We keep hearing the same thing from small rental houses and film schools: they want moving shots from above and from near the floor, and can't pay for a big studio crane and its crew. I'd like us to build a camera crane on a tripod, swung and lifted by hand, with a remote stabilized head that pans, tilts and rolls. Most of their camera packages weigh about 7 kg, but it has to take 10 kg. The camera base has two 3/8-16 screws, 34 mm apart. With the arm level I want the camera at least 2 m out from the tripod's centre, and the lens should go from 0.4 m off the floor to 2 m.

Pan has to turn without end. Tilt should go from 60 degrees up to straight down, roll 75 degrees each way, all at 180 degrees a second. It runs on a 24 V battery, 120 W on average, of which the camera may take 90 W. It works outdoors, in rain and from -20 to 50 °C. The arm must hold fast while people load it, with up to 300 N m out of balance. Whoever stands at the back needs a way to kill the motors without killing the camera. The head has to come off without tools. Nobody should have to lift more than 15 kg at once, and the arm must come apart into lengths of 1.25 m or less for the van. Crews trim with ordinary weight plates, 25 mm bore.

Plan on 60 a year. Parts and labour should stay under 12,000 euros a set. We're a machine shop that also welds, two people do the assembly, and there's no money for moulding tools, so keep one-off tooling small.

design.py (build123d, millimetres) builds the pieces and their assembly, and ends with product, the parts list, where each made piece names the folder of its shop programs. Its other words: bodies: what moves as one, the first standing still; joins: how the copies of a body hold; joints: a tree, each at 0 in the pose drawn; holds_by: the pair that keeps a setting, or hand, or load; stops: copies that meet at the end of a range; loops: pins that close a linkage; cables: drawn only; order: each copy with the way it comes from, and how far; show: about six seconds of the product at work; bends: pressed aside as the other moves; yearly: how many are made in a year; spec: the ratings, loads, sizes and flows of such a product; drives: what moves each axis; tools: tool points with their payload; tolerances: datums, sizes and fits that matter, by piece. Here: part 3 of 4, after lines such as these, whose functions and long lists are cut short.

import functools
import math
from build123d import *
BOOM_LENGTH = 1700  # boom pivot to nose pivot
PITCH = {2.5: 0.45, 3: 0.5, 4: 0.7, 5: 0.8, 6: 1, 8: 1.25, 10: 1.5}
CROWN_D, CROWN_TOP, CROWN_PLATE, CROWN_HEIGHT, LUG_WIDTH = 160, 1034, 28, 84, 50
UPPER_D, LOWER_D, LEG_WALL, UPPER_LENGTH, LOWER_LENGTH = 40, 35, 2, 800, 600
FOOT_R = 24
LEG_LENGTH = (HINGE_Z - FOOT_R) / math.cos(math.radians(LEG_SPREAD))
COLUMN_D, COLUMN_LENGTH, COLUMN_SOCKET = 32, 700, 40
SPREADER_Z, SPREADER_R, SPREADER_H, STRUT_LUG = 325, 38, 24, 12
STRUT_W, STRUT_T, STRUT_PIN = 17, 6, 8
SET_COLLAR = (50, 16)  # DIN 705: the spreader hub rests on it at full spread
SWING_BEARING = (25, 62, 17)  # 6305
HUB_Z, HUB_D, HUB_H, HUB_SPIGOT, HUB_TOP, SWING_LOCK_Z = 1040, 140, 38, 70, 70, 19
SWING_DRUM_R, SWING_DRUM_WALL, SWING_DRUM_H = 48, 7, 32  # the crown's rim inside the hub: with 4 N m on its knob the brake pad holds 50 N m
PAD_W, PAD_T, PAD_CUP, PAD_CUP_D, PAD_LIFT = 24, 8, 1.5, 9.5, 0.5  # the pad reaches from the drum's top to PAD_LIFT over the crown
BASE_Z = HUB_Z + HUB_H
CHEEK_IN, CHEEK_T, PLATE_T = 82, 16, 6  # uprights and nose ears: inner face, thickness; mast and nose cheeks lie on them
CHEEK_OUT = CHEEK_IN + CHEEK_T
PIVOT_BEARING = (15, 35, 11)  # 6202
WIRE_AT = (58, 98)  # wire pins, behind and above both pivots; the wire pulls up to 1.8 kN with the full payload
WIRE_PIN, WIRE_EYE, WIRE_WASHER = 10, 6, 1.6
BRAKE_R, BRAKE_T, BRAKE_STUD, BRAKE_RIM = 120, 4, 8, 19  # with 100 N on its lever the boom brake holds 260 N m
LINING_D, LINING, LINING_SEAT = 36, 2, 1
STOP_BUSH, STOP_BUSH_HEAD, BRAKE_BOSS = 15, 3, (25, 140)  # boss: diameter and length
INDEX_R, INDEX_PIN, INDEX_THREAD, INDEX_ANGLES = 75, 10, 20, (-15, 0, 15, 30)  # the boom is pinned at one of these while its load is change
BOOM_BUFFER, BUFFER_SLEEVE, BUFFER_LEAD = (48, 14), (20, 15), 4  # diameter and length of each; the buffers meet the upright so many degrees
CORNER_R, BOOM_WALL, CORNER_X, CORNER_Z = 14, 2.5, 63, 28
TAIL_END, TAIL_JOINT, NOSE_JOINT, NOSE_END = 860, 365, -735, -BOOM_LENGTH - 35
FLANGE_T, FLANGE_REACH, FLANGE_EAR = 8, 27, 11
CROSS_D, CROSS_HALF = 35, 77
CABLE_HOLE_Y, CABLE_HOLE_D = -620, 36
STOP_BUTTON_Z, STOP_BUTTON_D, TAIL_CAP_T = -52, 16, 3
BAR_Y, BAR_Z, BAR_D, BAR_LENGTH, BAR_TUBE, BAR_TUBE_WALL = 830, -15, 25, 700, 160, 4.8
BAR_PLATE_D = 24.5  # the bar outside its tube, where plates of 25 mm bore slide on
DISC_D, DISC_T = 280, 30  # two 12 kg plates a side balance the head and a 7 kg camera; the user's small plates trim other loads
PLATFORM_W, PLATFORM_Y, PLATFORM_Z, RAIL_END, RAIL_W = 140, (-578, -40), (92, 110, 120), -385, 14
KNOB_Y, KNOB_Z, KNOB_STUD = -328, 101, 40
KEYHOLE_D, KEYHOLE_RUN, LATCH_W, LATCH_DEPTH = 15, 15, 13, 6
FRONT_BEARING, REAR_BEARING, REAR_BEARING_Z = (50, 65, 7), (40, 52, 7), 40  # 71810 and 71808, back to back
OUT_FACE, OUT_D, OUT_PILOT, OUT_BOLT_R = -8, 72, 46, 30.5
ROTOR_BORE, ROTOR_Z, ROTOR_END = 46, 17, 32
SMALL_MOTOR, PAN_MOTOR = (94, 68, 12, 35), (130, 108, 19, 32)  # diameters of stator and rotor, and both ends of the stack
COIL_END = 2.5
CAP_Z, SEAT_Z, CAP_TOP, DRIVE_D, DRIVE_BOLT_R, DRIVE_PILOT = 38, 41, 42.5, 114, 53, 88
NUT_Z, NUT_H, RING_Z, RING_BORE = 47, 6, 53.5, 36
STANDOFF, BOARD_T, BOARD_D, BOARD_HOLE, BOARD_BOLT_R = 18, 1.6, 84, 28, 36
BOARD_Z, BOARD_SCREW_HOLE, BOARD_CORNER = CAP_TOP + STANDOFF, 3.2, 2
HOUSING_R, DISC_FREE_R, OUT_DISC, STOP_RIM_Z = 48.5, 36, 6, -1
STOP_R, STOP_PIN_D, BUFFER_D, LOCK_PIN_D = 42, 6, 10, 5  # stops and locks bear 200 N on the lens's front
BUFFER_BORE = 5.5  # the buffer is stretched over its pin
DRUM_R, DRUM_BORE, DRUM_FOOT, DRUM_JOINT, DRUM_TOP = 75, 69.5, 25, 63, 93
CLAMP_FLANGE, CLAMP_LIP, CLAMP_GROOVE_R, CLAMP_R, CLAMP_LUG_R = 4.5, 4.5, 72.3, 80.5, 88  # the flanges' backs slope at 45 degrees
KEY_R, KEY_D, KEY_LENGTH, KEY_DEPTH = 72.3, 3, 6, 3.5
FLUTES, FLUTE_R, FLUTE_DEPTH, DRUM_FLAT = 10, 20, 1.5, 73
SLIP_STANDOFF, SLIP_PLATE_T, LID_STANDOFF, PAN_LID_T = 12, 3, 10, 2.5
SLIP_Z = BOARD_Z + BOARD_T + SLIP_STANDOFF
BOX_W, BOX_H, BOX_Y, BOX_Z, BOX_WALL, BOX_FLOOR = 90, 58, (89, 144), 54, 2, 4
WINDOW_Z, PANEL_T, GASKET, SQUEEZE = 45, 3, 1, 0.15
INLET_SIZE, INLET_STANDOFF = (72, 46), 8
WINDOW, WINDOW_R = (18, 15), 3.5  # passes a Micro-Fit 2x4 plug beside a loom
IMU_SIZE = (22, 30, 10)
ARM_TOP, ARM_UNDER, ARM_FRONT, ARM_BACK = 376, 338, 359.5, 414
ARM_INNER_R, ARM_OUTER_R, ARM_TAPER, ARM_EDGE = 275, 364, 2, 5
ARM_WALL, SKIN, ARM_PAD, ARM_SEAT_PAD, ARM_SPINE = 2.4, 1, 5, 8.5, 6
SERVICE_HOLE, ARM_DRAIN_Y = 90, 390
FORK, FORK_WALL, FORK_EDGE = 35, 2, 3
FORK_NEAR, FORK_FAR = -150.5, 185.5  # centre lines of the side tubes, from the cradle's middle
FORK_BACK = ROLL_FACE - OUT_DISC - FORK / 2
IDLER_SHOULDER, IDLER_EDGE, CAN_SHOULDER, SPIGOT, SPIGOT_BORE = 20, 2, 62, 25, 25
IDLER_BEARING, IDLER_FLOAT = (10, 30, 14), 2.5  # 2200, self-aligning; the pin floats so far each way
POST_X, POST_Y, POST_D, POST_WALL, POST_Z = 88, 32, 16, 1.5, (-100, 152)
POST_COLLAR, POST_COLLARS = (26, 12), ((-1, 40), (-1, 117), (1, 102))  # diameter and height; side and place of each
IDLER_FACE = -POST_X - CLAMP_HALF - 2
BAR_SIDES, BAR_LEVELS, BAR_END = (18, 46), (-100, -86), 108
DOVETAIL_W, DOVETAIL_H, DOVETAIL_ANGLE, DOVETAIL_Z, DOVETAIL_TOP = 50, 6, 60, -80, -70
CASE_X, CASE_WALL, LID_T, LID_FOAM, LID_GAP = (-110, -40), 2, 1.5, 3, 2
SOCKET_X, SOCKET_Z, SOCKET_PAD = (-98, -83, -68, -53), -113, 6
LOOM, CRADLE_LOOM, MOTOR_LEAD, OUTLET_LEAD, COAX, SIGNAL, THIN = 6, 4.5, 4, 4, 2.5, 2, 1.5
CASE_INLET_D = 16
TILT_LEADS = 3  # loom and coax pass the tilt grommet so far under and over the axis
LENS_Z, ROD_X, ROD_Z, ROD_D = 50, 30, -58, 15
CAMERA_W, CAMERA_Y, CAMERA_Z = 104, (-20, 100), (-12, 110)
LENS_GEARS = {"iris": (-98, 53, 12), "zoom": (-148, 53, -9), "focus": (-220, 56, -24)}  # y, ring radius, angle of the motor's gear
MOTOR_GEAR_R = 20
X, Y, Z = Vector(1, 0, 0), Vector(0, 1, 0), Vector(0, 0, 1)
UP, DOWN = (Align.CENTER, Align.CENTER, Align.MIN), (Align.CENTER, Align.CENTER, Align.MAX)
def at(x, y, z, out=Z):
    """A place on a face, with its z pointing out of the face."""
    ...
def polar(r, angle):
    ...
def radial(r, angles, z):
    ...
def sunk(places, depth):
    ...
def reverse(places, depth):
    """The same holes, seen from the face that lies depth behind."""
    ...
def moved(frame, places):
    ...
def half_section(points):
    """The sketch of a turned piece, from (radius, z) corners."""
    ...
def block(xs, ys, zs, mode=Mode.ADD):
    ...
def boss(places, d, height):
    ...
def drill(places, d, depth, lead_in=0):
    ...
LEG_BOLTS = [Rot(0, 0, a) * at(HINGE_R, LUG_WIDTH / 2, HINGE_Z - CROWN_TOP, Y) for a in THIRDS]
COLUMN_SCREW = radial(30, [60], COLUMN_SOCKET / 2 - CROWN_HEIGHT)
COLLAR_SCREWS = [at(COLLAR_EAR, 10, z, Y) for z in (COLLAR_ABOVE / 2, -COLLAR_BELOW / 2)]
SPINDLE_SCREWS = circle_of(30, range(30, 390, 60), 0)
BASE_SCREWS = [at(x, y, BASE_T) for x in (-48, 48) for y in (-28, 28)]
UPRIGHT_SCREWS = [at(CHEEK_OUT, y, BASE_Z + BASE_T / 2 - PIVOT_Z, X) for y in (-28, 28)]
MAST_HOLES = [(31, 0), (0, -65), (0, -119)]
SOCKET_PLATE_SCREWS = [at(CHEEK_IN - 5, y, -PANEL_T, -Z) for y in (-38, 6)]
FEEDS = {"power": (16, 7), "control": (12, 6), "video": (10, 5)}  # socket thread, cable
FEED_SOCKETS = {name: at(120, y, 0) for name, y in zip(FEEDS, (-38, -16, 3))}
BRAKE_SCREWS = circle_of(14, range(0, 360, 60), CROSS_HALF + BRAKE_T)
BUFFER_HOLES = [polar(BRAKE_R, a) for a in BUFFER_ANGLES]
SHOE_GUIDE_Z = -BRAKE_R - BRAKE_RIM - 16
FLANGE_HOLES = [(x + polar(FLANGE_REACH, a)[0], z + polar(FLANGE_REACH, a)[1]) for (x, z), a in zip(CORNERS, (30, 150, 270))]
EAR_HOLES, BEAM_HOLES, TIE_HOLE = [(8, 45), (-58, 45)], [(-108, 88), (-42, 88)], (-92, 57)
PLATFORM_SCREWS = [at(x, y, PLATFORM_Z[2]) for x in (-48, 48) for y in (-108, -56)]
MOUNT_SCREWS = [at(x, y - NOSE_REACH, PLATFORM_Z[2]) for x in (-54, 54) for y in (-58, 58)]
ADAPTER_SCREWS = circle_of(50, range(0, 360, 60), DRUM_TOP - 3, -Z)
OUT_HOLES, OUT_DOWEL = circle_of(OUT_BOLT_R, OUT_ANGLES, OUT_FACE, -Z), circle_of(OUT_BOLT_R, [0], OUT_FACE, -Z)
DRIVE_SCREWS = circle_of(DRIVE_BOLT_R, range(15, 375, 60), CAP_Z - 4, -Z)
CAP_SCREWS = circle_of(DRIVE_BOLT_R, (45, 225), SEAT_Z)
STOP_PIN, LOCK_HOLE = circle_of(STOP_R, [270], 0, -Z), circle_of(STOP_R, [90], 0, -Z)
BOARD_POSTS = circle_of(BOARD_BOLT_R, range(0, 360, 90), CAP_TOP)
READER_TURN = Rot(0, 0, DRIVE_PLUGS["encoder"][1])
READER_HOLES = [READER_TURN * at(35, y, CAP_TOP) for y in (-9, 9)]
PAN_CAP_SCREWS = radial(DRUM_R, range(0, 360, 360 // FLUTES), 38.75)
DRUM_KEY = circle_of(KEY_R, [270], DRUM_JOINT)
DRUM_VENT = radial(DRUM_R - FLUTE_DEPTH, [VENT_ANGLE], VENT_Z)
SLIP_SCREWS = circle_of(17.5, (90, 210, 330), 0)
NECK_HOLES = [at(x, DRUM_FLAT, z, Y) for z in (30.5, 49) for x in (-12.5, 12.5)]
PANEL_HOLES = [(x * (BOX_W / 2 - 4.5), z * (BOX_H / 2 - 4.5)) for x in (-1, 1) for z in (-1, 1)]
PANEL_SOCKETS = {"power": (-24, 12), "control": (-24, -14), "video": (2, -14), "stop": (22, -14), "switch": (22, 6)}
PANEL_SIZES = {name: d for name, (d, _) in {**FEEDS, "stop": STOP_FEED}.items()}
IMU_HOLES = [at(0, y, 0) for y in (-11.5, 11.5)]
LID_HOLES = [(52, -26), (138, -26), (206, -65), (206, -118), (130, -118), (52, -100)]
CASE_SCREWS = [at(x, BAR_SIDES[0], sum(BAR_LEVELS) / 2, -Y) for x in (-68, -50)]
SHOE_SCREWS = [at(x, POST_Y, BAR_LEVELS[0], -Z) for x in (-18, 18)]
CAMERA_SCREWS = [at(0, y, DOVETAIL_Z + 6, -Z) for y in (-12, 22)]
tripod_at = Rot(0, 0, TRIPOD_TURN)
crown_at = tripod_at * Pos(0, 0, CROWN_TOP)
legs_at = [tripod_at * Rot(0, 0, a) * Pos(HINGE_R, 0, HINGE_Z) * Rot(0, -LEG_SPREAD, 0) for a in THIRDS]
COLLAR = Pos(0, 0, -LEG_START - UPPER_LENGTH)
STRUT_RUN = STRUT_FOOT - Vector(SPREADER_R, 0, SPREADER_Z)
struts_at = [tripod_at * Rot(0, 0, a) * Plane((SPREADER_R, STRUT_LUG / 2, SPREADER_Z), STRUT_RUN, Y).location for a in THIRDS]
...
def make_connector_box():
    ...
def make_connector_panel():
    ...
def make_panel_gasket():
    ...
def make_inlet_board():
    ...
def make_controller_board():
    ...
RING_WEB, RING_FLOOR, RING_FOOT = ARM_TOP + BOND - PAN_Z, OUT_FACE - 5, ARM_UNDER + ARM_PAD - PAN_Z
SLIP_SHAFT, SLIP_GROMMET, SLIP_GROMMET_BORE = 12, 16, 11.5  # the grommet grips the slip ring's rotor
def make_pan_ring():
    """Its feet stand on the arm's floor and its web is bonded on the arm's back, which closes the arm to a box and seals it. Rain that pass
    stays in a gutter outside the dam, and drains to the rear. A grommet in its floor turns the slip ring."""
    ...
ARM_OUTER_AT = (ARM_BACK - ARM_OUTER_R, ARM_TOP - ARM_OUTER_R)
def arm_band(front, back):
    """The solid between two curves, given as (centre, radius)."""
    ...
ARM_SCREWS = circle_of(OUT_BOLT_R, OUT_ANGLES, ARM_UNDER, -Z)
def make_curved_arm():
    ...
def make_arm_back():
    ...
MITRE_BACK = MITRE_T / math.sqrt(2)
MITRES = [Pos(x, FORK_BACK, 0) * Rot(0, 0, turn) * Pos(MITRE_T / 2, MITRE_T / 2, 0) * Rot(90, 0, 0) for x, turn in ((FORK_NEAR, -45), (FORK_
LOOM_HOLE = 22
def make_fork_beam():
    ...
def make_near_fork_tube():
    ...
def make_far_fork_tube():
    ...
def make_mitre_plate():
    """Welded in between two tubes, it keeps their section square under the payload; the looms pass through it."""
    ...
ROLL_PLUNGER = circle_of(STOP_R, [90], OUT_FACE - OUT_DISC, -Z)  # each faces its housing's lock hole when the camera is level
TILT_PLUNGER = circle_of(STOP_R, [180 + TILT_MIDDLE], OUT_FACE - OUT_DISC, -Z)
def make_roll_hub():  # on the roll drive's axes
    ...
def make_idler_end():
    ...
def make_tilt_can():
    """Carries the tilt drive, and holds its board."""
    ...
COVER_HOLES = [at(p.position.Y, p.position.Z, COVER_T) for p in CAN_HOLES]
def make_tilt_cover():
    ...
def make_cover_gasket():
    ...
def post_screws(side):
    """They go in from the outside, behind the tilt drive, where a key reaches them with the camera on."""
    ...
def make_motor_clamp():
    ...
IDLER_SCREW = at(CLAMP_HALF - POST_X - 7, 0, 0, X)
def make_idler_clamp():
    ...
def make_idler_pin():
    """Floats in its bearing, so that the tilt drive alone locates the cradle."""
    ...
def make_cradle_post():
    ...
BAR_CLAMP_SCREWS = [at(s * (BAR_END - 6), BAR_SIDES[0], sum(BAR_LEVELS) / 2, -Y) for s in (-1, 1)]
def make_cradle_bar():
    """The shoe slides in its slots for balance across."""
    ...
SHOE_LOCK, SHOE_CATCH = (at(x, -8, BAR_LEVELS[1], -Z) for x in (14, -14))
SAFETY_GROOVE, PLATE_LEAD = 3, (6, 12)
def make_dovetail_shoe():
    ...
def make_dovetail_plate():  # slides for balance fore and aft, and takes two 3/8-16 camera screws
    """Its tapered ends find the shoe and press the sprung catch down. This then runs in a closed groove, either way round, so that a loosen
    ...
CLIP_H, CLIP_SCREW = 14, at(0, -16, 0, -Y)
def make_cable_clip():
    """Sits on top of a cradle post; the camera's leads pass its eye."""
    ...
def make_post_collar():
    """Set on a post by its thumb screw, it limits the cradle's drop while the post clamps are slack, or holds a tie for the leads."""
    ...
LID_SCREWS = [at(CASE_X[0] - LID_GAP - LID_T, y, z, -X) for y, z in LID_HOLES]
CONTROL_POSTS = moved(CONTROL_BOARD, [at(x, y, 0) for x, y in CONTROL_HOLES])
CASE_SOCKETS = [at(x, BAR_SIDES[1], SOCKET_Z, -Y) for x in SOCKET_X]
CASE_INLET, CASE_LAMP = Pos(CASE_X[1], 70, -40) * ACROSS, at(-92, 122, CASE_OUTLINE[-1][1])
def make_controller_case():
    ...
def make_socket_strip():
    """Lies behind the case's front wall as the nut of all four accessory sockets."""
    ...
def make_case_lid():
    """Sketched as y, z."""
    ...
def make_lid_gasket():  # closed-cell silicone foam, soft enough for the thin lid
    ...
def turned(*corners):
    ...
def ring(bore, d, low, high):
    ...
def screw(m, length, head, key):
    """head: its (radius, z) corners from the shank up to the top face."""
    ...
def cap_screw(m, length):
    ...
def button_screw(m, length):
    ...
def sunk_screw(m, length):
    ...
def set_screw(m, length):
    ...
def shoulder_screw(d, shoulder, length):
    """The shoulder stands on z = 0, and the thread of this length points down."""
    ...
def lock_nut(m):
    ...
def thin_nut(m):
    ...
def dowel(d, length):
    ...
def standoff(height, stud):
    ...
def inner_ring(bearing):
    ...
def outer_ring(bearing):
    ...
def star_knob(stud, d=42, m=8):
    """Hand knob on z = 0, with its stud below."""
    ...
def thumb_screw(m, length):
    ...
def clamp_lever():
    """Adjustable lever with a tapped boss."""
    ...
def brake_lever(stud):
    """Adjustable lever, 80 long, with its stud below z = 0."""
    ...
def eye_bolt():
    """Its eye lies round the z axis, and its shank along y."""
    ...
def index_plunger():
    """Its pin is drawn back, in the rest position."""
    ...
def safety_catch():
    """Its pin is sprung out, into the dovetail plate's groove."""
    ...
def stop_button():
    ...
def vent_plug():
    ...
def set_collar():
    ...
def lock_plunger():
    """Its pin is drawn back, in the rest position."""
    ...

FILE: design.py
def stop_bush():
    """Headed drill bush: the brake lever's stud runs through it."""
    r, low = STOP_BUSH / 2, STOP_BUSH_HEAD - 25
    return turned((4.25, low), (r - 0.5, low), (r, low + 0.5), (r, 0), (9, 0), (9, STOP_BUSH_HEAD), (4.25, STOP_BUSH_HEAD))


WIRE_STUD = (1300, 1345)


def wire_fitting(section, eye):
    with BuildPart() as fitting:
        revolve(half_section(section), Axis.Z)
        with BuildSketch(Plane.YZ):
            with Locations((0, eye)):
                Circle(WIRE_PIN)
                Circle(WIRE_PIN / 2 + 0.05, mode=Mode.SUBTRACT)
        extrude(amount=WIRE_EYE / 2 - 0.1, both=True)
    return fitting.part


def levelling_wire():
    """Eye, adjusting link, swaged sleeve, 5 mm rope and threaded terminal."""
    a, b = WIRE_STUD
    return wire_fitting([(0, 7), (2.5, 7), (2.5, 330), (6, 336), (6, 440), (4, 450), (4, 470), (4.5, 472), (4.5, 490), (2.5, 495), (2.5, a - 90), (4.5, a - 85), (4.5, a - 60), (4, a - 56), (4, b), (0, b)], 0)


def turnbuckle():
    a, b, end = WIRE_STUD[0] + 10, WIRE_STUD[1] + 5, BOOM_LENGTH
    return wire_fitting([(4, a), (7, a), (8, a + 10), (8, a + 70), (5, a + 80), (5, a + 170), (6.5, a + 175), (6.5, a + 205), (3.5, a + 210), (3.5, end - 110), (5, end - 106), (5, end - 80), (2.5, end - 70),
                         (2.5, end - 7), (0, end - 7), (0, b), (4, b)], end)


def rubber_foot():
    with BuildPart() as foot:
        Sphere(FOOT_R)
        Cylinder(FOOT_R - 2, 50, align=UP)
        drill([at(0, 0, 50)], LOWER_D - 0.8, 50)
    return foot.part


def tube_plug(d, wall):
    r = d / 2 - wall + 0.2  # over its ribs
    return turned((0, 1.5), (d / 2 - 1, 1.5), (d / 2 - 0.1, 0.7), (d / 2 - 0.1, 0), (r, 0), (r, -9), (r - 1, -10), (r - 1.5, -10), (r - 1.5, 0), (0, 0))


def window_grommet():
    """Split sleeve: it is closed round the cables once their plugs have passed from the connector box into the drum."""
    floor = BOX_Y[0] + BOX_FLOOR
    with BuildPart() as sleeve:
        with BuildSketch(Plane.XZ.offset(-floor)):
            with Locations((0, WINDOW_Z)):
                RectangleRounded(WINDOW[0] + 1, WINDOW[1] + 3, WINDOW_R + 1)
        extrude(amount=-1.5)
        extrude(cable_window(floor), amount=floor - DRUM_BORE + 1.5)
        extrude(offset(cable_window(floor + 1.5), -0.8, mode=Mode.PRIVATE), amount=floor - DRUM_BORE + 3, mode=Mode.SUBTRACT)
    return sleeve.part


def grommet(hole, wall, bore):
    return turned((bore / 2, 2), (hole / 2 + 2, 2), (hole / 2 + 2, 0), (hole / 2, 0), (hole / 2, -wall), (hole / 2 + 1, -wall), (hole / 2, -wall - 2), (bore / 2, -wall - 2))


def split_grommet(hole, wall, leads):
    """Closes round its leads, each given as x, y and diameter."""
    with BuildPart() as seal:
        add(grommet(hole, wall, 0))
        for x, y, d in leads:
            drill([at(x, y, 2)], d, wall + 4)
    return seal.part


def service_cap():
    """Blanking grommet behind the roll drive's board, bent to the arm's back."""
    def layer(d, low, high):
        return arm_band((ARM_OUTER_AT, ARM_OUTER_R + low), (ARM_OUTER_AT, ARM_OUTER_R + high)) & at(0, ARM_FRONT, 0, Y) * Cylinder(d / 2, 2 * (ARM_BACK - ARM_FRONT), align=UP)
    return layer(SERVICE_HOLE + 8, 0, 2) + layer(SERVICE_HOLE, -SKIN, 0) + layer(SERVICE_HOLE + 2, -SKIN - 2, -SKIN) - layer(SERVICE_HOLE - 6, -SKIN - 3, 0)


def stator(motor):
    outside, bore, low, high = motor[0] / 2 - 0.02, motor[1] / 2 + 0.5, *motor[2:]
    coil = lambda z, way: [(bore, z), (bore + 1, z), (bore + 1, z + COIL_END * way), (outside - 1.7, z + COIL_END * way), (outside - 1.7, z), (outside, z)]
    return turned(*coil(low, -1), *coil(high, 1)[::-1])


def rotor(motor):
    r, hub, low, high = motor[1] / 2, ROTOR_BORE / 2, *motor[2:]
    return turned((hub, ROTOR_Z), (hub + 2, ROTOR_Z), (hub + 2, 26), (r - 4, 26), (r - 4, low), (r, low), (r, high), (r - 4, high), (r - 4, 28), (hub + 2, 28), (hub + 2, ROTOR_END), (hub, ROTOR_END))


def encoder_reader():
    with BuildPart() as reader:
        block((30, 40), (-13, 13), (CAP_TOP, CAP_TOP + 4))
        block((30, 40), (-6, 6), (CAP_TOP, SHAFT_END))
        block((25, 30), (-6, 6), (RING_Z - 2, SHAFT_END))
        drill(moved(READER_TURN.inverse(), sunk(READER_HOLES, -4)), 2.7, 4)
    return reader.part


SLIP_TOP, SLIP_LOW = SLIP_Z + SLIP_PLATE_T, 6


def slip_ring_body():
    with BuildPart() as body:
        revolve(half_section([(6.2, SLIP_LOW), (11, SLIP_LOW), (11, SLIP_TOP), (22, SLIP_TOP), (22, SLIP_TOP + 2.5), (11, SLIP_TOP + 2.5), (11, SLIP_TOP + 9), (0, SLIP_TOP + 9), (0, SLIP_TOP), (6.2, SLIP_TOP)]), Axis.Z)
        drill(sunk(SLIP_SCREWS, -SLIP_TOP - 2.5), 3.2, 2.5)
    return body.part


def slip_ring_rotor():
    return turned((0, RING_FLOOR - 2), (SLIP_SHAFT / 2 - 1, RING_FLOOR - 2), (SLIP_SHAFT / 2, RING_FLOOR - 1), (SLIP_SHAFT / 2, SLIP_TOP - 0.2), (0, SLIP_TOP - 0.2))


def inertial_unit():
    with BuildPart() as unit:
        Box(*IMU_SIZE[:2], 4, align=UP)
        Box(IMU_SIZE[0], 16, IMU_SIZE[2], align=UP)
        drill(sunk(IMU_HOLES, -4), 3.2, 4)
    return unit.part


SOCKET_BODY = 12


def socket(d):
    return turned((0, -SOCKET_BODY), (d / 2, -SOCKET_BODY), (d / 2, 0), (d / 2 + 2, 0), (d / 2 + 2, 2), (d / 2 - 2, 2), (d / 2 - 2, -6), (0, -6))


def coupler(d):
    """Panel coupler, with a mouth at each end."""
    r, end = d / 2, -2 * SOCKET_BODY
    return turned((0, end + 8), (r - 2, end + 8), (r - 2, end), (r, end), (r, 0), (r + 2, 0), (r + 2, 2), (r - 2, 2), (r - 2, -6), (0, -6))


def plug(d):
    """Push-pull plug; its cable leaves at z = 3 d."""
    return turned((0, -6), (d / 2 - 2, -6), (d / 2 - 2, 2), (d / 2, 2), (d / 2, 1.7 * d), (0.42 * d, 1.8 * d), (0.3 * d, 3 * d), (0, 3 * d))


def toggle_switch():
    with BuildPart() as switch:
        block((-6.5, 6.5), (-4, 4), (-13, -3))
        block((-5, 5), (-0.4, 0.4), (-18, -13))
        revolve(half_section([(0, -3), (3, -3), (3, 5), (1.3, 5), (1.6, 14), (0, 14.7)]), Axis.Z)
    return switch.part


def o_ring(bore, cord):
    with BuildPart() as seal:
        Torus((bore + cord) / 2, cord / 2)
    return seal.part


# ================================================================ camera package: the user's equipment, on the cradle's axes

ALONG_LENS = at(0, 0, LENS_Z, -Y)
CAMERA_MODULE = (182, 94)


def camera_body():
    with BuildPart() as camera:
        block((-CAMERA_W / 2, CAMERA_W / 2), CAMERA_Y, CAMERA_Z)
        chamfer(camera.edges().filter_by(Axis.Y), 7)
        block((-48, 48), (CAMERA_Y[1], CAMERA_MODULE[0]), (0, CAMERA_MODULE[1]))
        for z in (50, 62, 74, 86):
            for s in (-1, 1):
                block((s * 45, s * 49), (CAMERA_Y[1] + 10, CAMERA_MODULE[0] - 6), (z - 3, z + 3), Mode.SUBTRACT)
        boss([at(0, CAMERA_Y[0], LENS_Z, -Y)], 98, 14)
        dial = at(-CAMERA_W / 2, 16, 54, -X)
        boss([dial], 46, 4)
        drill(sunk([dial], -4), 36, 2)
        boss([dial], 22, 5)
        boss([at(-CAMERA_W / 2, 68, 92, -X), at(-CAMERA_W / 2, 10, 8, -X)], 14, 4)
        block((-CAMERA_W / 2 - 3, 0), (44, 88), (42, 78))
        block((-CAMERA_W / 2 - 2, 0), (-10, 56), (84, 100))
        boss([at(-36, CAMERA_MODULE[0], z, Y) for z in (26, 66)], 13, 16)
    return camera.part


def camera_top_plate():
    with BuildPart() as plate:
        block((-49, 49), (CAMERA_Y[0] - 2, CAMERA_Y[1] + 2), (CAMERA_Z[1], CAMERA_Z[1] + 6))
        chamfer(plate.edges().group_by(Axis.Z)[-1], 2)
        drill([at(x, y, CAMERA_Z[1] + 6) for x in (-32, -16, 16, 32) for y in (52, 66, 80)], 8, 5)
        drill([at(x, y, CAMERA_Z[1] + 6) for x in (-32, -16, 0, 16, 32) for y in (-6, 12, 30)], 4, 5)
    return plate.part


LENS_FRONT, LENS_GLASS = 283, (47, 256)


def zoom_lens():
    gear = lambda name, r: [(r, -LENS_GEARS[name][0] - 5), (LENS_GEARS[name][1], -LENS_GEARS[name][0] - 5), (LENS_GEARS[name][1], 5 - LENS_GEARS[name][0]), (r, 5 - LENS_GEARS[name][0])]
    return turned((0, 34), (44, 34), (44, 44), (51, 44), (51, 62), (47, 62), (47, 72), (50, 74), *gear("iris", 50), (50, 122), (48.5, 122), (48.5, 126), (50, 126), *gear("zoom", 50), (50, 178), (51.5, 180),
                  (51.5, 200), (52.5, 202), *gear("focus", 52.5), (55, 227), (55, 252), (57, 254), (57, 266), (65, 272), (66, LENS_FRONT), (62, LENS_FRONT), (61, 274), (54, 272), (53, 264),
                  (LENS_GLASS[0], 262), LENS_GLASS, (0, LENS_GLASS[1]))


def front_glass():
    r, z = LENS_GLASS
    with BuildPart() as glass:
        with BuildSketch(Plane.XZ):
            with BuildLine():
                Polyline((0, z + 12), (0, z), (r, z), (r, z + 3))
                RadiusArc((r, z + 3), (0, z + 12), -128)
            make_face()
        revolve(axis=Axis.Z)
    return glass.part


def camera_baseplate():
    with BuildPart() as plate:
        with BuildSketch(Plane.XZ.offset(-40)):
            Polygon((-42, DOVETAIL_TOP), (42, DOVETAIL_TOP), (42, -46), (26, -36), (38, CAMERA_Z[0]), (-38, CAMERA_Z[0]), (-26, -36), (-42, -46), align=None)
            with Locations((-ROD_X, ROD_Z), (ROD_X, ROD_Z)):
                Circle(ROD_D / 2, mode=Mode.SUBTRACT)
            with Locations((0, -34)):
                RectangleRounded(36, 30, 6, mode=Mode.SUBTRACT)
        extrude(amount=70)
        for s in (-1, 1):
            block((s * DOVETAIL_W / 2, s * CAMERA_W), (10, CAMERA_Y[1]), (DOVETAIL_TOP, CAMERA_Z[0]), Mode.SUBTRACT)
        drill(sunk(CAMERA_SCREWS, DOVETAIL_TOP - DOVETAIL_Z - 6), 9.525, 14)
    return plate.part


def motor_gear(name):
    y, r, angle = LENS_GEARS[name]
    x, z = polar(r + MOTOR_GEAR_R + 0.3, 180 - angle)
    return x, y, LENS_Z + z


def motor_socket(name):
    x, y, z = motor_gear(name)
    return x - 43, y + 12, z - 64


def lens_motor(name):
    x, y, z = motor_gear(name)
    head = (x - 24, z - 32)
    with BuildPart() as motor:
        with BuildSketch(Plane.XZ.offset(-y - 22)):
            SlotCenterPoint((x - 10, z - 14), (x - 1, z - 1), 36)
        extrude(amount=18)
        boss([at(x, y + 4, z, -Y)], 2 * MOTOR_GEAR_R, 8)
        drill([at(x + polar(12, a)[0], y - 4, z + polar(12, a)[1], -Y) for a in range(0, 360, 60)], 5, 3)
        boss([at(x, y - 4, z, -Y)], 10, 2)
        block((head[0] - 17, head[0] + 15), (y - 6, y + 28), (head[1] - 13, head[1] + 11))
        boss([at(head[0] + 2, y + 12, head[1], -Z)], 28, 66)
        boss([at(head[0] + 2, y + 12, head[1] - 46, -Z)], 30, 3)
        boss([at(*motor_socket(name))], 13, 21)
        with BuildSketch(Plane.XZ.offset(-y - 20)):
            SlotCenterPoint(((head[0] - ROD_X) / 2, (head[1] + ROD_Z) / 2), head, 13)
            with Locations((-ROD_X, ROD_Z)):
                Circle(14)
                Circle(ROD_D / 2, mode=Mode.SUBTRACT)
        extrude(amount=12)
        boss([at(-ROD_X, y + 14, ROD_Z - 10, -Z)], 11, 18)
    return motor.part


def lens_support():
    with BuildPart() as support:
        with BuildSketch(Plane.XZ.offset(234)):
            with Locations((0, ROD_Z)):
                SlotCenterToCenter(2 * ROD_X, 25)
            with Locations((-ROD_X, ROD_Z), (ROD_X, ROD_Z)):
                Circle(ROD_D / 2, mode=Mode.SUBTRACT)
        extrude(amount=10)
        boss([at(0, -239, LENS_Z - 55, -Z)], 10, 84)
    return support.part


# ================================================================ places of the copies

base_at = Pos(0, 0, BASE_Z)
spreader_at = tripod_at * Pos(0, 0, SPREADER_Z)
collars_at = [leg * COLLAR for leg in legs_at]
sides = (-1, 1)  # near, far
pivots_at = [boom_at * ACROSS, boom_at * Pos(0, -BOOM_LENGTH, 0) * ACROSS]
weights_at = boom_at * Pos(0, BAR_Y, BAR_Z) * ACROSS
pivot_ends = lambda z: [p * at(0, 0, s * z, s * Z) for p in pivots_at for s in sides]
swing_bearings = [Pos(0, 0, HUB_Z), Pos(0, 0, HUB_Z + HUB_TOP - SWING_BEARING[2])]
flanges_at = [boom_at * Plane.XZ.offset(-y).location for joint in (TAIL_JOINT, NOSE_JOINT) for y in (joint + FLANGE_T, joint)]
flange_bolts = [boom_at * at(x, joint - FLANGE_T, z, -Y) for joint in (TAIL_JOINT, NOSE_JOINT) for x, z in FLANGE_HOLES]
leg_bolts, column_screw = moved(crown_at, LEG_BOLTS), moved(crown_at, sunk(COLUMN_SCREW, 30 - COLUMN_D / 2 - 12))
collar_screws = [c * p for c in collars_at for p in COLLAR_SCREWS]
strut_screws = [strut * at(x, 0, 0) for strut in struts_at for x in (0, STRUT_RUN.length)]
spreader_knob = moved(spreader_at, sunk(SPREADER_LOCK, 26 - COLUMN_D / 2 - 20))
set_collar_at = spreader_at * Pos(0, 0, -(SPREADER_H + SET_COLLAR[1]) / 2)
set_collar_screw = moved(set_collar_at, radial(COLUMN_D / 2 + 10, [0], 0))
swing_knob = moved(Pos(0, 0, HUB_Z), radial(SWING_DRUM_R + PAD_T - PAD_CUP + 50, [180], SWING_LOCK_Z))
swing_nut_at = Pos(0, 0, HUB_Z + HUB_TOP)
swing_nut_screw = moved(swing_nut_at, radial(SPINDLE_THREAD[0] / 2 + 12, [90], SWING_NUT_H / 2))
upright_screws = moved(pivot_at * TURNED, UPRIGHT_SCREWS) + moved(pivot_at, UPRIGHT_SCREWS)
outside = lambda frame, holes, s: [frame * at(s * (CHEEK_OUT + PLATE_T), y, z, s * X) for y, z in holes]
mast_screws = outside(pivot_at, MAST_HOLES, -1)
cheek_screws = [p for s in sides for p in outside(nose_at, EAR_HOLES + BEAM_HOLES, s)]
tie_screws = [p for s in sides for p in outside(nose_at, [TIE_HOLE], s)]
wire_holes = outside(pivot_at, [WIRE_AT], -1) + outside(nose_at, [WIRE_AT], -1)
brake_at = pivot_at * Pos(0, 0, -BRAKE_R) * ACROSS
brake_screws = moved(pivots_at[0], BRAKE_SCREWS)
brake_boss_at = pivots_at[0] * Pos(*BUFFER_HOLES[0], CROSS_HALF)
buffers_at = [pivots_at[0] * Pos(*hole, CROSS_HALF + BRAKE_T) for hole in BUFFER_HOLES]
tail_cap_at = boom_at * Plane.XZ.offset(-TAIL_END - TAIL_CAP_T).location
stop_button_at = boom_at * at(0, TAIL_END + TAIL_CAP_T, STOP_BUTTON_Z, Y)
weight_collars = [weights_at * Pos(0, 0, s * (BAR_TUBE / 2 + 2 * DISC_T + WEIGHT_COLLAR_H / 2)) for s in sides]
weight_screws = [c * radial(BAR_PLATE_D / 2 + 10, [90], 0)[0] for c in weight_collars]
nose_knob = moved(nose_at, sunk([NOSE_KNOB], RAIL_W + 0.2 + LATCH_DEPTH - KNOB_STUD))
feed_tie_at = nose_at * at(-14, -175, 20, (0, -1, 0.6))
clamp_at = drum_at * Pos(0, 0, DRUM_JOINT)
eye_bolts = [clamp_at * Pos(s * CLAMP_LUG_R, -CLAMP_PIN_Y, 0) for s in sides]  # latch, hinge
clamp_nuts = [clamp_at * Plane((s * CLAMP_LUG_R, CLAMP_GAP + CLAMP_LUG_T, 0), X, Y).location for s in sides]
small_drives = housings_at[1:]
on_each = lambda frames, places: [f * p for f in frames for p in places]
board_tops = sunk(BOARD_POSTS, -STANDOFF - BOARD_T)
output_screws = on_each(shafts_at[1:], sunk(OUT_HOLES, -OUT_DISC))
plungers = [shafts_at[1] * ROLL_PLUNGER[0], shafts_at[2] * TILT_PLUNGER[0]]
imus_at = [caps_at[0] * BASE_IMU, cradle_at * CRADLE_IMU]
panel_sockets = {name: drum_at * PANEL * at(-x, y, PANEL_T) for name, (x, y) in PANEL_SOCKETS.items()}
couplers = {name: base_at * place for name, place in FEED_SOCKETS.items()}
neck_screws = moved(drum_at, sunk(NECK_HOLES, DRUM_FLAT - BOX_Y[0] - BOX_FLOOR))
inlet_screws = moved(drum_at, sunk(INLET_POSTS, -INLET_STANDOFF - BOARD_T))
panel_screws = [drum_at * PANEL * at(x, y, PANEL_T) for x, y in PANEL_HOLES]
cover_at = fork_at * Pos(FORK_FAR + FORK / 2 + GASKET - SQUEEZE, 0, 0) * ACROSS

idler_bearing = fork_at * at(FORK_NEAR + FORK / 2, 0, 0, -X)
post_plugs = [cradle_at * at(s * POST_X, POST_Y, z, end * Z) for z, end in zip(POST_Z, sides) for s in sides]
clips_at = [cradle_at * Pos(s * POST_X, POST_Y, POST_Z[1] - drop) * turn for s, drop, turn in ((-1, 10, Location()), (1, 26, TURNED))]
clip_screws = [c * sunk([CLIP_SCREW], -CLIP_SCREW.position.Y - POST_D / 2 - 10)[0] for c in clips_at]
post_collars = [cradle_at * Pos(s * POST_X, POST_Y, z) for s, z in POST_COLLARS]
thumb_screws = clip_screws + on_each(post_collars, radial(POST_D / 2 + 10, [270], 0))
shoe_lock = moved(cradle_at, sunk([SHOE_LOCK], DOVETAIL_Z + SAFETY_GROOVE - BAR_LEVELS[1] - 10))
case_inserts = moved(cradle_at, [at(CASE_X[0], y, z, -X) for y, z in LID_HOLES] + CONTROL_POSTS)
mount_inserts = moved(cradle_at, sunk(CASE_SCREWS, BAR_SIDES[1] - BAR_SIDES[0]))
control_screws = moved(cradle_at, sunk(CONTROL_POSTS, -BOARD_T))
case_sockets = moved(cradle_at, CASE_SOCKETS)

if __name__ == "__main__":
    m3x6, m8x20, m10x20, m3x10_sunk = button_screw(3, 6), button_screw(8, 20), button_screw(10, 20), sunk_screw(3, 10)

    def copies(piece, places):
        return [place * piece for place in places]

    assembly = Compound(children=[
        crown_at * make_crown(),  # Crown-1
        *copies(make_leg_end(), legs_at),  # Leg end
        *copies(make_upper_leg(), collars_at),  # Upper leg
        *copies(make_leg_collar(), collars_at),  # Leg collar
        *copies(make_lower_leg(), [leg * Pos(0, 0, -LEG_LENGTH) for leg in legs_at]),  # Lower leg
        *copies(rubber_foot(), [leg * Pos(0, 0, -LEG_LENGTH) for leg in legs_at]),  # Rubber foot
        crown_at * Pos(0, 0, COLUMN_SOCKET - CROWN_HEIGHT - COLUMN_LENGTH) * make_centre_column(),  # Centre column-1
        crown_at * at(0, 0, COLUMN_SOCKET - CROWN_HEIGHT - COLUMN_LENGTH, -Z) * tube_plug(COLUMN_D, LEG_WALL),  # Column plug-1
        spreader_at * make_spreader_hub(),  # Spreader hub-1
        set_collar_at * set_collar(),  # Spreader stop collar-1
        *copies(set_screw(8, 10), set_collar_screw),  # Stop collar set screw
        *copies(make_spreader_strut(), struts_at),  # Spreader strut
        *copies(cap_screw(8, 50), leg_bolts),  # Leg bolt
        *copies(set_screw(8, 12), column_screw),  # Column set screw
        *copies(cap_screw(6, 20), collar_screws),  # Collar screw
        *copies(shoulder_screw(STRUT_PIN, STRUT_T, 11), strut_screws),  # Strut screw
        *copies(star_knob(20), spreader_knob),  # Spreader knob
        crown_at * make_swing_spindle(),  # Swing spindle-1
        *copies(sunk_screw(6, 20), moved(crown_at, SPINDLE_SCREWS)),  # Spindle screw
        *copies(inner_ring(SWING_BEARING), swing_bearings),  # Swing bearing inner ring
        *copies(outer_ring(SWING_BEARING), swing_bearings),  # Swing bearing outer ring
        Pos(0, 0, HUB_Z + SWING_BEARING[2]) * make_swing_spacer(),  # Swing spacer-1
        swing_nut_at * make_swing_nut(),  # Swing nut-1
        *copies(set_screw(6, 12), swing_nut_screw),  # Swing nut set screw
        Pos(0, 0, HUB_Z) * make_swing_hub(),  # Swing hub-1
        Pos(0, 0, HUB_Z + SWING_LOCK_Z) * make_swing_brake_pad(),  # Swing brake pad-1
        *copies(star_knob(50, 50), swing_knob),  # Swing brake knob
        base_at * make_fulcrum_base(),  # Fulcrum base-1
        *copies(cap_screw(8, 35), moved(base_at, BASE_SCREWS)),  # Base screw
        pivot_at * TURNED * make_upright(),  # Upright-1
        pivot_at * make_brake_upright(),  # Brake upright-1
        *copies(cap_screw(8, 30), upright_screws),  # Upright screw
        pivot_at * Pos(-CHEEK_OUT - PLATE_T, 0, 0) * ACROSS * make_mast(),  # Mast-1
        *copies(m8x20, mast_screws),  # Mast screw with thread lock
        base_at * Pos(0, 0, -PANEL_T) * make_socket_plate(),  # Socket plate-1
        *copies(cap_screw(4, 10), moved(base_at, SOCKET_PLATE_SCREWS)),  # Socket plate screw
        couplers["power"] * coupler(FEEDS["power"][0]),  # Power coupler-1
        couplers["power"] * plug(FEEDS["power"][0]),  # Power coupler plug-1
        couplers["control"] * coupler(FEEDS["control"][0]),  # Control coupler-1
        couplers["control"] * plug(FEEDS["control"][0]),  # Control coupler plug-1
        couplers["video"] * coupler(FEEDS["video"][0]),  # Video coupler-1
        couplers["video"] * plug(FEEDS["video"][0]),  # Video coupler plug-1
        pivot_at * make_brake_shoe(),  # Brake shoe-1
        pivot_at * at(CHEEK_IN, 0, SHOE_GUIDE_Z, -X) * shoulder_screw(*SHOE_GUIDE, 13),  # Brake shoe screw-1
        *copies(ring(STOP_BUSH + 1, LINING_D, 0, LINING), [brake_at * Pos(0, 0, z) for z in (CROSS_HALF - LINING, CROSS_HALF + BRAKE_T)]),  # Brake washer
        brake_at * Pos(0, 0, CHEEK_OUT) * stop_bush(),  # Stop bush-1
        brake_at * Pos(0, 0, CHEEK_OUT + STOP_BUSH_HEAD) * Rot(0, 0, -30) * brake_lever(50),  # Boom brake lever-1
        pivot_at * at(CHEEK_OUT, 0, -INDEX_R, X) * index_plunger(),  # Boom lock plunger-1
        boom_at * make_tail_section(),  # Tail section-1
        tail_cap_at * make_tail_cap(),  # Tail cap-1
        stop_button_at * stop_button(),  # Emergency stop button-1
        boom_at * make_middle_section(),  # Middle section-1
        boom_at * make_nose_section(),  # Nose section-1
        *copies(make_joint_flange(), flanges_at),  # Joint flange
        *copies(cap_screw(8, 30), flange_bolts),  # Flange bolt
        *copies(lock_nut(8), reverse(flange_bolts, 2 * FLANGE_T)),  # Flange nut
        boom_at * Pos(0, CABLE_HOLE_Y, CORNER_Z + CORNER_R) * grommet(CABLE_HOLE_D, BOOM_WALL, 30),  # Boom grommet-1
        *copies(make_pivot_tube(), pivots_at),  # Pivot tube
        *copies(make_axle(), pivots_at),  # Axle
        *copies(inner_ring(PIVOT_BEARING), pivot_ends(CHEEK_IN)),  # Pivot bearing inner ring
        *copies(outer_ring(PIVOT_BEARING), pivot_ends(CHEEK_IN)),  # Pivot bearing outer ring
        *copies(ring(10.5, 20, 0, 2), pivot_ends(AXLE_END)),  # Axle washer
        *copies(m10x20, pivot_ends(AXLE_END + 2)),  # Axle screw with thread lock
        pivots_at[0] * Pos(0, 0, CROSS_HALF) * make_brake_plate(),  # Brake plate-1
        *copies(m3x10_sunk, brake_screws),  # Brake plate screw
        brake_boss_at * make_brake_boss(),  # Brake boss-1
        *copies(ring(10.5, BUFFER_SLEEVE[0], 0, BUFFER_SLEEVE[1]), buffers_at),  # Buffer sleeve
        *copies(ring(BUFFER_SLEEVE[0] - 0.6, BOOM_BUFFER[0], BUFFER_SLEEVE[1] - BOOM_BUFFER[1], BUFFER_SLEEVE[1]), buffers_at),  # Boom buffer
        *copies(button_screw(10, 35), sunk(buffers_at, -BUFFER_SLEEVE[1])),  # Buffer screw with thread lock
        *copies(lock_nut(10), reverse(buffers_at[1:], BRAKE_T)),  # Buffer nut
        weights_at * Pos(0, 0, -BAR_TUBE / 2) * make_weight_tube(),  # Weight tube-1
        weights_at * make_weight_bar(),  # Weight bar-1
        *copies(make_counterweight(), [weights_at * Pos(0, 0, s * (BAR_TUBE + k * DISC_T) / 2) for k in (1, 3) for s in sides]),  # Counterweight
        *copies(make_weight_collar(), weight_collars),  # Weight collar
        *copies(thumb_screw(6, 10), weight_screws),  # Weight thumb screw
        wire_at * levelling_wire(),  # Levelling wire-1
        wire_at * turnbuckle(),  # Turnbuckle-1
        *copies(ring(8.4, 16, 0, WIRE_WASHER), wire_holes),  # Wire pin washer
        *copies(shoulder_screw(WIRE_PIN, WIRE_EYE, 18), sunk(wire_holes, -WIRE_WASHER)),  # Wire pin
        *copies(lock_nut(8), reverse(wire_holes, PLATE_T)),  # Wire pin nut
        nose_at * make_near_ear(),  # Near ear-1
        nose_at * make_far_ear(),  # Far ear-1
        *copies(make_nose_cheek(), [nose_at * Pos(x, 0, 0) * ACROSS for x in (-CHEEK_OUT - PLATE_T, CHEEK_OUT)]),  # Nose cheek
        *copies(m8x20, cheek_screws),  # Cheek screw with thread lock
        nose_at * make_nose_beam(),  # Nose beam-1
        nose_at * Pos(0, *TIE_HOLE) * ACROSS * make_tie_rod(),  # Tie rod-1
        *copies(button_screw(6, 16), tie_screws),  # Tie screw
        nose_at * make_platform(),  # Platform-1
        *copies(cap_screw(8, 45), moved(nose_at, PLATFORM_SCREWS)),  # Platform screw
        nose_at * make_mount_plate(),  # Mount plate-1
        *copies(m8x20, moved(nose_at, MOUNT_SCREWS)),  # Mount screw
        *copies(star_knob(KNOB_STUD, 50), nose_knob),  # Nose knob
        drum_at * make_mount_adapter(),  # Mount adapter-1
        *copies(sunk_screw(6, 20), moved(drum_at, ADAPTER_SCREWS)),  # Adapter screw
        clamp_at * make_clamp_half(),  # Clamp half-1
        clamp_at * TURNED * make_clamp_gate(),  # Clamp gate-1
        *copies(eye_bolt(), eye_bolts),  # Eye bolt
        *copies(dowel(SWING_BOLT, 16), sunk(eye_bolts, 8)),  # Clamp pin
        clamp_nuts[0] * clamp_lever(),  # Clamp lever-1
        clamp_nuts[1] * thin_nut(SWING_BOLT),  # Hinge nut-1
        drum_at * make_pan_housing(),  # Pan housing-1
        *copies(dowel(KEY_D, KEY_LENGTH), moved(drum_at, sunk(DRUM_KEY, KEY_DEPTH))),  # Drum key
        *copies(vent_plug(), moved(drum_at, DRUM_VENT)),  # Drum vent
        caps_at[0] * make_pan_lid(),  # Pan lid-1
        drum_at * Pos(0, 0, SEAL_Z) * o_ring(2 * SEAL_GROOVE_R, SEAL_CORD),  # Drum O-ring-1
        *copies(standoff(LID_STANDOFF, 6), moved(caps_at[0], sunk(PAN_LID_SCREWS, PAN_LID_T + LID_STANDOFF))),  # Lid standoff
        *copies(sunk_screw(3, 6), moved(caps_at[0], PAN_LID_SCREWS)),  # Pan lid screw
        drum_at * stator(PAN_MOTOR),  # Pan stator-1
        shafts_at[0] * rotor(PAN_MOTOR),  # Pan rotor-1
        caps_at[0] * make_pan_cap(),  # Pan cap-1
        *copies(sunk_screw(3, 12), moved(drum_at, PAN_CAP_SCREWS)),  # Pan cap screw
        *copies(make_drive_housing(), small_drives),  # Drive housing
        *copies(stator(SMALL_MOTOR), small_drives),  # Stator
        *copies(rotor(SMALL_MOTOR), shafts_at[1:]),  # Rotor
        *copies(make_drive_cap(), small_drives),  # Drive cap
        *copies(sunk_screw(3, 6), on_each(small_drives, CAP_SCREWS)),  # Drive cap screw
        *copies(cap_screw(3, 14), on_each(small_drives, DRIVE_SCREWS)),  # Drive screw
        *copies(dowel(STOP_PIN_D, 16), on_each(small_drives, sunk(STOP_PIN, 9))),  # Stop pin
        *copies(ring(BUFFER_BORE, BUFFER_D, 0, 6), on_each(small_drives, STOP_PIN)),  # Stop buffer
        *copies(make_drive_shaft(), shafts_at),  # Drive shaft
        *copies(inner_ring(FRONT_BEARING), shafts_at),  # Front bearing inner ring
        *copies(outer_ring(FRONT_BEARING), housings_at),  # Front bearing outer ring
        *copies(inner_ring(REAR_BEARING), on_each(shafts_at, [Pos(0, 0, REAR_BEARING_Z)])),  # Rear bearing inner ring
        *copies(outer_ring(REAR_BEARING), on_each(housings_at, [Pos(0, 0, REAR_BEARING_Z)])),  # Rear bearing outer ring
        *copies(make_preload_nut(), on_each(shafts_at, [Pos(0, 0, NUT_Z)])),  # Preload nut
        *copies(ring(RING_BORE, 49, RING_Z, SHAFT_END), shafts_at),  # Encoder ring
        *copies(encoder_reader(), on_each(caps_at, [READER_TURN])),  # Encoder reader
        *copies(cap_screw(2.5, 8), on_each(caps_at, sunk(READER_HOLES, -4))),  # Reader screw
        *copies(standoff(STANDOFF, 4), on_each(caps_at, BOARD_POSTS)),  # Board standoff
        *copies(make_drive_board(), on_each(caps_at, [READER_TURN * Pos(0, 0, BOARD_Z)])),  # Drive board
        *copies(m3x6, on_each(small_drives, board_tops)),  # Board screw
        *copies(dowel(4, 8), on_each(shafts_at, sunk(OUT_DOWEL, 5))),  # Flange dowel
        *copies(standoff(SLIP_STANDOFF, 6), moved(caps_at[0], board_tops)),  # Slip ring standoff
        caps_at[0] * Pos(0, 0, SLIP_Z) * make_slip_ring_plate(),  # Slip ring plate-1
        caps_at[0] * slip_ring_body(),  # Slip ring body-1
        shafts_at[0] * slip_ring_rotor(),  # Slip ring rotor-1
        shafts_at[0] * Pos(0, 0, OUT_FACE - 3) * grommet(SLIP_GROMMET, 2, SLIP_GROMMET_BORE),  # Slip ring grommet-1
        *copies(m3x6, moved(caps_at[0], sunk(SLIP_SCREWS, -SLIP_TOP - 2.5))),  # Slip ring screw
        *copies(inertial_unit(), imus_at),  # Inertial unit
        *copies(cap_screw(3, 10), on_each(imus_at, sunk(IMU_HOLES, -4))),  # Inertial unit screw
        drum_at * make_connector_box(),  # Connector box-1
        *copies(cap_screw(3, 25), neck_screws),  # Box screw
        drum_at * window_grommet(),  # Window grommet-1
        *copies(standoff(INLET_STANDOFF, 4), moved(drum_at, INLET_POSTS)),  # Inlet standoff
        drum_at * INLET_BOARD * make_inlet_board(),  # Inlet board-1
        *copies(m3x6, inlet_screws),  # Inlet board screw
        drum_at * PANEL * Pos(0, 0, SQUEEZE / 2 - GASKET) * make_panel_gasket(),  # Panel gasket-1
        drum_at * PANEL * make_connector_panel(),  # Connector panel-1
        *copies(cap_screw(3, 10), panel_screws),  # Panel screw
        panel_sockets["switch"] * toggle_switch(),  # Motor stop switch-1
        panel_sockets["switch"] * thin_nut(6),  # Switch nut-1
        panel_sockets["power"] * socket(PANEL_SIZES["power"]),  # Power socket-1
        panel_sockets["power"] * plug(PANEL_SIZES["power"]),  # Power plug-1
        panel_sockets["control"] * socket(PANEL_SIZES["control"]),  # Control socket-1
        panel_sockets["control"] * plug(PANEL_SIZES["control"]),  # Control plug-1
        panel_sockets["video"] * socket(PANEL_SIZES["video"]),  # Video socket-1
        panel_sockets["video"] * plug(PANEL_SIZES["video"]),  # Video plug-1
        panel_sockets["stop"] * socket(PANEL_SIZES["stop"]),  # Stop socket-1
        panel_sockets["stop"] * plug(PANEL_SIZES["stop"]),  # Stop plug-1
        shafts_at[0] * make_pan_ring(),  # Pan ring-1
        head_at * make_curved_arm(),  # Curved arm-1
        head_at * make_arm_back(),  # Arm back-1
        head_at * service_cap(),  # Service cap-1
        *copies(sunk_screw(5, 30), moved(head_at, ARM_SCREWS)),  # Arm screw
        shafts_at[1] * make_roll_hub(),  # Roll hub-1
        *copies(cap_screw(5, 12), output_screws),  # Output screw
        *copies(lock_plunger(), plungers),  # Lock plunger
        shafts_at[1] * Pos(0, 0, OUT_FACE - 3) * grommet(LOOM_HOLE, 3 + FORK_WALL, 16),  # Roll grommet-1
        shafts_at[2] * Pos(0, 0, OUT_FACE - OUT_DISC) * Rot(180, 0, 0) * split_grommet(LOOM_HOLE, 3, [(0, TILT_LEADS, CRADLE_LOOM), (0, -TILT_LEADS, COAX)]),  # Tilt grommet-1
        fork_at * Pos(FORK_NEAR + MITRE_BACK, FORK_BACK, 0) * make_fork_beam(),  # Fork beam-1
        *copies(make_mitre_plate(), moved(fork_at, MITRES)),  # Mitre plate
        fork_at * Pos(FORK_NEAR, IDLER_SHOULDER, 0) * Rot(0, 0, 90) * make_near_fork_tube(),  # Near fork tube-1
        fork_at * Pos(FORK_FAR, CAN_SHOULDER, 0) * Rot(0, 0, 90) * make_far_fork_tube(),  # Far fork tube-1
        fork_at * Pos(FORK_NEAR, 0, 0) * make_idler_end(),  # Idler end-1
        idler_bearing * outer_ring(IDLER_BEARING),  # Idler bearing outer ring-1
        idler_bearing * inner_ring(IDLER_BEARING),  # Idler bearing inner ring-1
        fork_at * Pos(FORK_FAR, 0, 0) * make_tilt_can(),  # Tilt can-1
        cover_at * Pos(0, 0, SQUEEZE / 2 - GASKET) * make_cover_gasket(),  # Cover gasket-1
        cover_at * make_tilt_cover(),  # Tilt cover-1
        *copies(m3x10_sunk, moved(cover_at, COVER_HOLES)),  # Cover screw
        cradle_at * make_motor_clamp(),  # Motor clamp-1
        cradle_at * make_idler_clamp(),  # Idler clamp-1
        cradle_at * at(IDLER_FACE, 0, 0, -X) * make_idler_pin(),  # Idler pin-1
        cradle_at * IDLER_SCREW * cap_screw(6, 25),  # Idler screw-1
        *copies(cap_screw(4, 25), moved(cradle_at, post_screws(-1))),  # Post clamp screw
        *copies(cap_screw(4, 35), moved(cradle_at, post_screws(1))),  # Motor clamp screw
        *copies(make_cradle_post(), [cradle_at * Pos(s * POST_X, POST_Y, POST_Z[0]) for s in sides]),  # Cradle post
        *copies(tube_plug(POST_D, POST_WALL), post_plugs),  # Post plug
        cradle_at * make_cradle_bar(),  # Cradle bar-1
        *copies(cap_screw(4, 25), moved(cradle_at, BAR_CLAMP_SCREWS)),  # Bar clamp screw
        cradle_at * make_dovetail_shoe(),  # Dovetail shoe-1
        *copies(ring(5.3, 10, 0, 1), moved(cradle_at, SHOE_SCREWS)),  # Shoe washer
        *copies(cap_screw(5, 20), moved(cradle_at, sunk(SHOE_SCREWS, -1))),  # Shoe screw
        *copies(thumb_screw(6, 10), shoe_lock),  # Dovetail lock
        cradle_at * SHOE_CATCH * safety_catch(),  # Safety catch-1
        cradle_at * make_dovetail_plate(),  # Dovetail plate-1
        *copies(screw(9.525, 15, [(4.7625, 0), (8, 0), (8, 5)], 5), moved(cradle_at, CAMERA_SCREWS)),  # Camera screw
        *copies(make_cable_clip(), clips_at),  # Cable clip
        *copies(make_post_collar(), post_collars),  # Post collar
        *copies(thumb_screw(4, 10), thumb_screws),  # Clip screw
        cradle_at * make_controller_case(),  # Controller case-1
        *copies(ring(3, 4, -4, 0), case_inserts),  # Case insert
        *copies(ring(4, 5, -8, 0), mount_inserts),  # Mount insert
        *copies(cap_screw(4, 35), moved(cradle_at, CASE_SCREWS)),  # Case screw
        cradle_at * CONTROL_BOARD * make_controller_board(),  # Controller board-1
        *copies(m3x6, control_screws),  # Controller screw
        cradle_at * Pos(CASE_X[0] - (LID_GAP + LID_FOAM) / 2, 0, 0) * ACROSS * make_lid_gasket(),  # Lid gasket-1
        cradle_at * Pos(LID_SCREWS[0].position.X, 0, 0) * ACROSS * make_case_lid(),  # Case lid-1
        *copies(button_screw(3, 8), moved(cradle_at, LID_SCREWS)),  # Lid screw
        cradle_at * CASE_INLET * split_grommet(CASE_INLET_D, CASE_WALL, [(-2, 0, CRADLE_LOOM), (3, 0, SIGNAL)]),  # Case grommet-1
        cradle_at * CASE_LAMP * Pos(0, 0, -CASE_WALL - 1) * turned((0, -4), (0.4, -4), (0.4, 0), (2.9, 0), (2.9, 1), (2.5, 1), (2.5, 6.1), (1.8, 7.9), (0, 8.6)),  # Status lamp-1
        cradle_at * Plane((0, BAR_SIDES[1] + SOCKET_PAD, SOCKET_Z), X, Y).location * make_socket_strip(),  # Socket strip-1
        case_sockets[0] * socket(10),  # Camera socket-1
        case_sockets[0] * plug(10),  # Camera plug-1
        *copies(socket(10), case_sockets[1:]),  # Accessory socket
        *copies(plug(10), case_sockets[1:]),  # Accessory plug
        cradle_at * camera_baseplate(),  # Camera baseplate-1
        cradle_at * camera_body(),  # Camera body-1
        cradle_at * camera_top_plate(),  # Camera top plate-1
        cradle_at * ALONG_LENS * zoom_lens(),  # Zoom lens-1
        cradle_at * ALONG_LENS * front_glass(),  # Front glass-1
        *copies(tube(ROD_D, 1.5, 280), [cradle_at * at(x, y, ROD_Z, -Y) for x, y in ((-ROD_X, 10), (ROD_X, -12))]),  # Camera rod
        cradle_at * lens_motor("iris"),  # Iris motor-1
        cradle_at * lens_motor("zoom"),  # Zoom motor-1
        cradle_at * lens_motor("focus"),  # Focus motor-1
        cradle_at * lens_support(),  # Lens support-1
    ])


# ================================================================ product

BLACK, ORANGE, BRIGHT = "#1d1d20 anodised", "#f07a22 anodised", "stainless steel"
AL = "aluminium 6061-T6"


def made(names, material=AL, finish=BLACK):
    return {n: {"folder": n.lower().replace(" ", "_"), "material": material, "finish": finish} for n in names.split(", ")}


def bought(names, what, **more):
    return {n: {"bought": what, **more} for n in names.split(", ")}


def thread(male, d, pitch, start, end):
    return {"male": male, "d": d, "pitch": pitch, "from": [0, 0, start], "to": [0, 0, end]}


def knob(names, stud, finish="black plastic", tip=" with a brass tip"):
    return bought(names, f"star knob M8x{stud}{tip}", finish=finish, material="stainless steel 304", grams=25 + stud // 3, threads=[thread(True, 8, 1.25, 0, -stud)])


def hex_standoff(names, height, stud):
    return bought(names, f"hex standoff M3x{height}, male-female", material=AL, finish="aluminium", threads=[thread(True, 3, 0.5, 0, -stud), thread(False, 3, 0.5, height, height - 6)])


def connector(name, what, d, grams, finish=BRIGHT, parts=("socket", "plug")):
    return {**bought(f"{name} {parts[0]}", what, finish=BRIGHT, material="brass C360", grams=grams, threads=[thread(True, d, 1, 0, -SOCKET_BODY)]),
            **bought(f"{name} {parts[1]}", what, finish=finish, material="brass C360", grams=grams)}


def bearing(name, what, grams):
    return {**bought(name + " bearing inner ring", what, finish=BRIGHT, material="bearing steel 100Cr6", grams=0.4 * grams), **bought(name + " bearing outer ring", what, finish=BRIGHT, material="bearing steel 100Cr6", grams=0.6 * grams)}


def shoulder(names, what, m, length):
    return bought(names, f"shoulder screw {what}, M{m} x {length}, zinc plated", finish="zinc steel", material="alloy steel 42CrMo4", threads=[thread(True, m, PITCH[m], 0, -length)])


def rubber(names, what):
    return bought(names, what, finish="black rubber", material="rubber EPDM")


def prop(name, what, grams, finish="#17171a paint", material=AL, **more):
    return bought(name, what, prop=True, grams=grams, finish=finish, material=material, **more)


PAN_MOTOR_NAME = "frameless torque motor 130 x 13, 24 V, 2.4 ohm, 4 N m at 4 A, 10 N m peak at 10 A"
SMALL_MOTOR_NAME = "frameless torque motor 94 x 23, 24 V, 2.4 ohm, 3 N m at 3.75 A, 8 N m peak at 10 A"
COUPLED = ("coupler", "coupler plug")
ENCODER = "absolute magnetic ring encoder 49 mm, 19 bit, SPI"
SLIP_RING = "capsule slip ring 22 mm, 24 rings wired as 2 x 16 A, 1 x 8 A and 4 x 2 A, 1 x 3G-SDI"
CAMERA = "camera package: cinema camera 24 V 90 W, 30-76 zoom, rod baseplate, lens support and three 12 V lens motors"

# The head's fixed screws, the leg bolts and the shoulder screws are set with medium thread lock, which also seals the threads that go through; what is loosened for balance has none
pieces = {
    **made("Crown, Leg end, Leg collar, Spreader hub, Spreader strut, Swing hub, Swing nut, Fulcrum base, Upright, Brake upright, Mast, Socket plate, Brake shoe, Swing spacer, Weight collar"),
    **made("Upper leg, Lower leg, Centre column"),
    **made("Tail section, Middle section, Nose section", "aluminium 6063-T6", "#2b2e2e paint"),
    **made("Joint flange, Pivot tube, Weight tube, Brake boss, Tail cap", finish="#2b2e2e paint"),
    **made("Swing spindle", "alloy steel 42CrMo4", "zinc steel"), **made("Axle, Tie rod", "stainless steel 303", BRIGHT), **made("Weight bar", "stainless steel 304", BRIGHT),
    **made("Brake plate", "stainless steel 304", "blackened steel"), **made("Swing brake pad", "phenolic laminate", "black plastic"),
    **made("Counterweight", "cast iron", "#2a2a2a paint"),
    **made("Near ear, Far ear, Nose cheek, Nose beam, Platform, Mount plate, Mount adapter"), **made("Clamp half, Clamp gate", finish=ORANGE),
    **made("Pan housing, Pan lid, Pan cap, Pan ring, Drive housing, Drive cap, Preload nut, Slip ring plate, Connector box, Connector panel"), **made("Drive shaft, Idler pin, Cradle post", "aluminium 7075-T6"),
    **made("Curved arm", "aluminium A356", "#262628 paint"), **made("Arm back", "aluminium 5052-H32", "#262628 paint"),
    **made("Fork beam, Near fork tube, Far fork tube, Roll hub, Mitre plate", finish="#27302f paint"), **made("Idler end, Tilt can, Tilt cover"),
    **made("Motor clamp, Idler clamp, Cradle bar, Dovetail shoe, Dovetail plate, Post collar, Socket strip"), **made("Cable clip", "acetal (POM)", "black plastic"),
    **made("Controller case", "PA12", "black plastic"), **made("Case lid", "aluminium 5052-H32", "#27302f paint"),

    **made("Panel gasket, Cover gasket", "silicone", "black rubber"), **made("Lid gasket", "foam", "black rubber"), **made("Drive board, Inlet board, Controller board", "FR4", "green"),
    **bought("Leg bolt", "ISO4762 M8x50"), **bought("Platform screw", "ISO4762 M8x45"), **bought("Base screw", "ISO4762 M8x35"), **bought("Upright screw, Flange bolt", "ISO4762 M8x30"),
    **bought("Idler screw", "ISO4762 M6x25"), **bought("Collar screw", "ISO4762 M6x20"), **bought("Shoe screw", "ISO4762 M5x20"), **bought("Output screw", "ISO4762 M5x12"),
    **bought("Case screw, Motor clamp screw", "ISO4762 M4x35"), **bought("Bar clamp screw, Post clamp screw", "ISO4762 M4x25"), **bought("Socket plate screw", "ISO4762 M4x10"),
    **bought("Box screw", "ISO4762 M3x25"), **bought("Drive screw", "ISO4762 M3x14"), **bought("Inertial unit screw, Panel screw", "ISO4762 M3x10"), **bought("Reader screw", "ISO4762 M2.5x8"),
    **bought("Buffer screw with thread lock", "ISO7380 M10x35"), **bought("Axle screw with thread lock", "ISO7380 M10x20"),
    **bought("Mast screw with thread lock, Cheek screw with thread lock, Mount screw", "ISO7380 M8x20"), **bought("Tie screw", "ISO7380 M6x16"),
    **bought("Board screw, Slip ring screw, Inlet board screw, Controller screw", "ISO7380 M3x6"), **bought("Lid screw", "ISO7380 M3x8"),
    **bought("Spindle screw, Adapter screw", "ISO10642 M6x20"), **bought("Arm screw", "ISO10642 M5x30"), **bought("Pan cap screw", "ISO10642 M3x12"), **bought("Brake plate screw, Cover screw", "ISO10642 M3x10"),
    **bought("Drive cap screw, Pan lid screw", "ISO10642 M3x6"), **bought("Column set screw", "ISO4026 M8x12"), **bought("Stop collar set screw", "ISO4026 M8x10"),
    **bought("Swing nut set screw", "ISO4026 M6x12"),
    **bought("Flange nut, Wire pin nut", "ISO7040 M8"), **bought("Axle washer", "ISO7089 M10"), **bought("Wire pin washer", "ISO7089 M8"), **bought("Shoe washer", "ISO7089 M5"), **bought("Flange dowel", "ISO2338 4x8"),
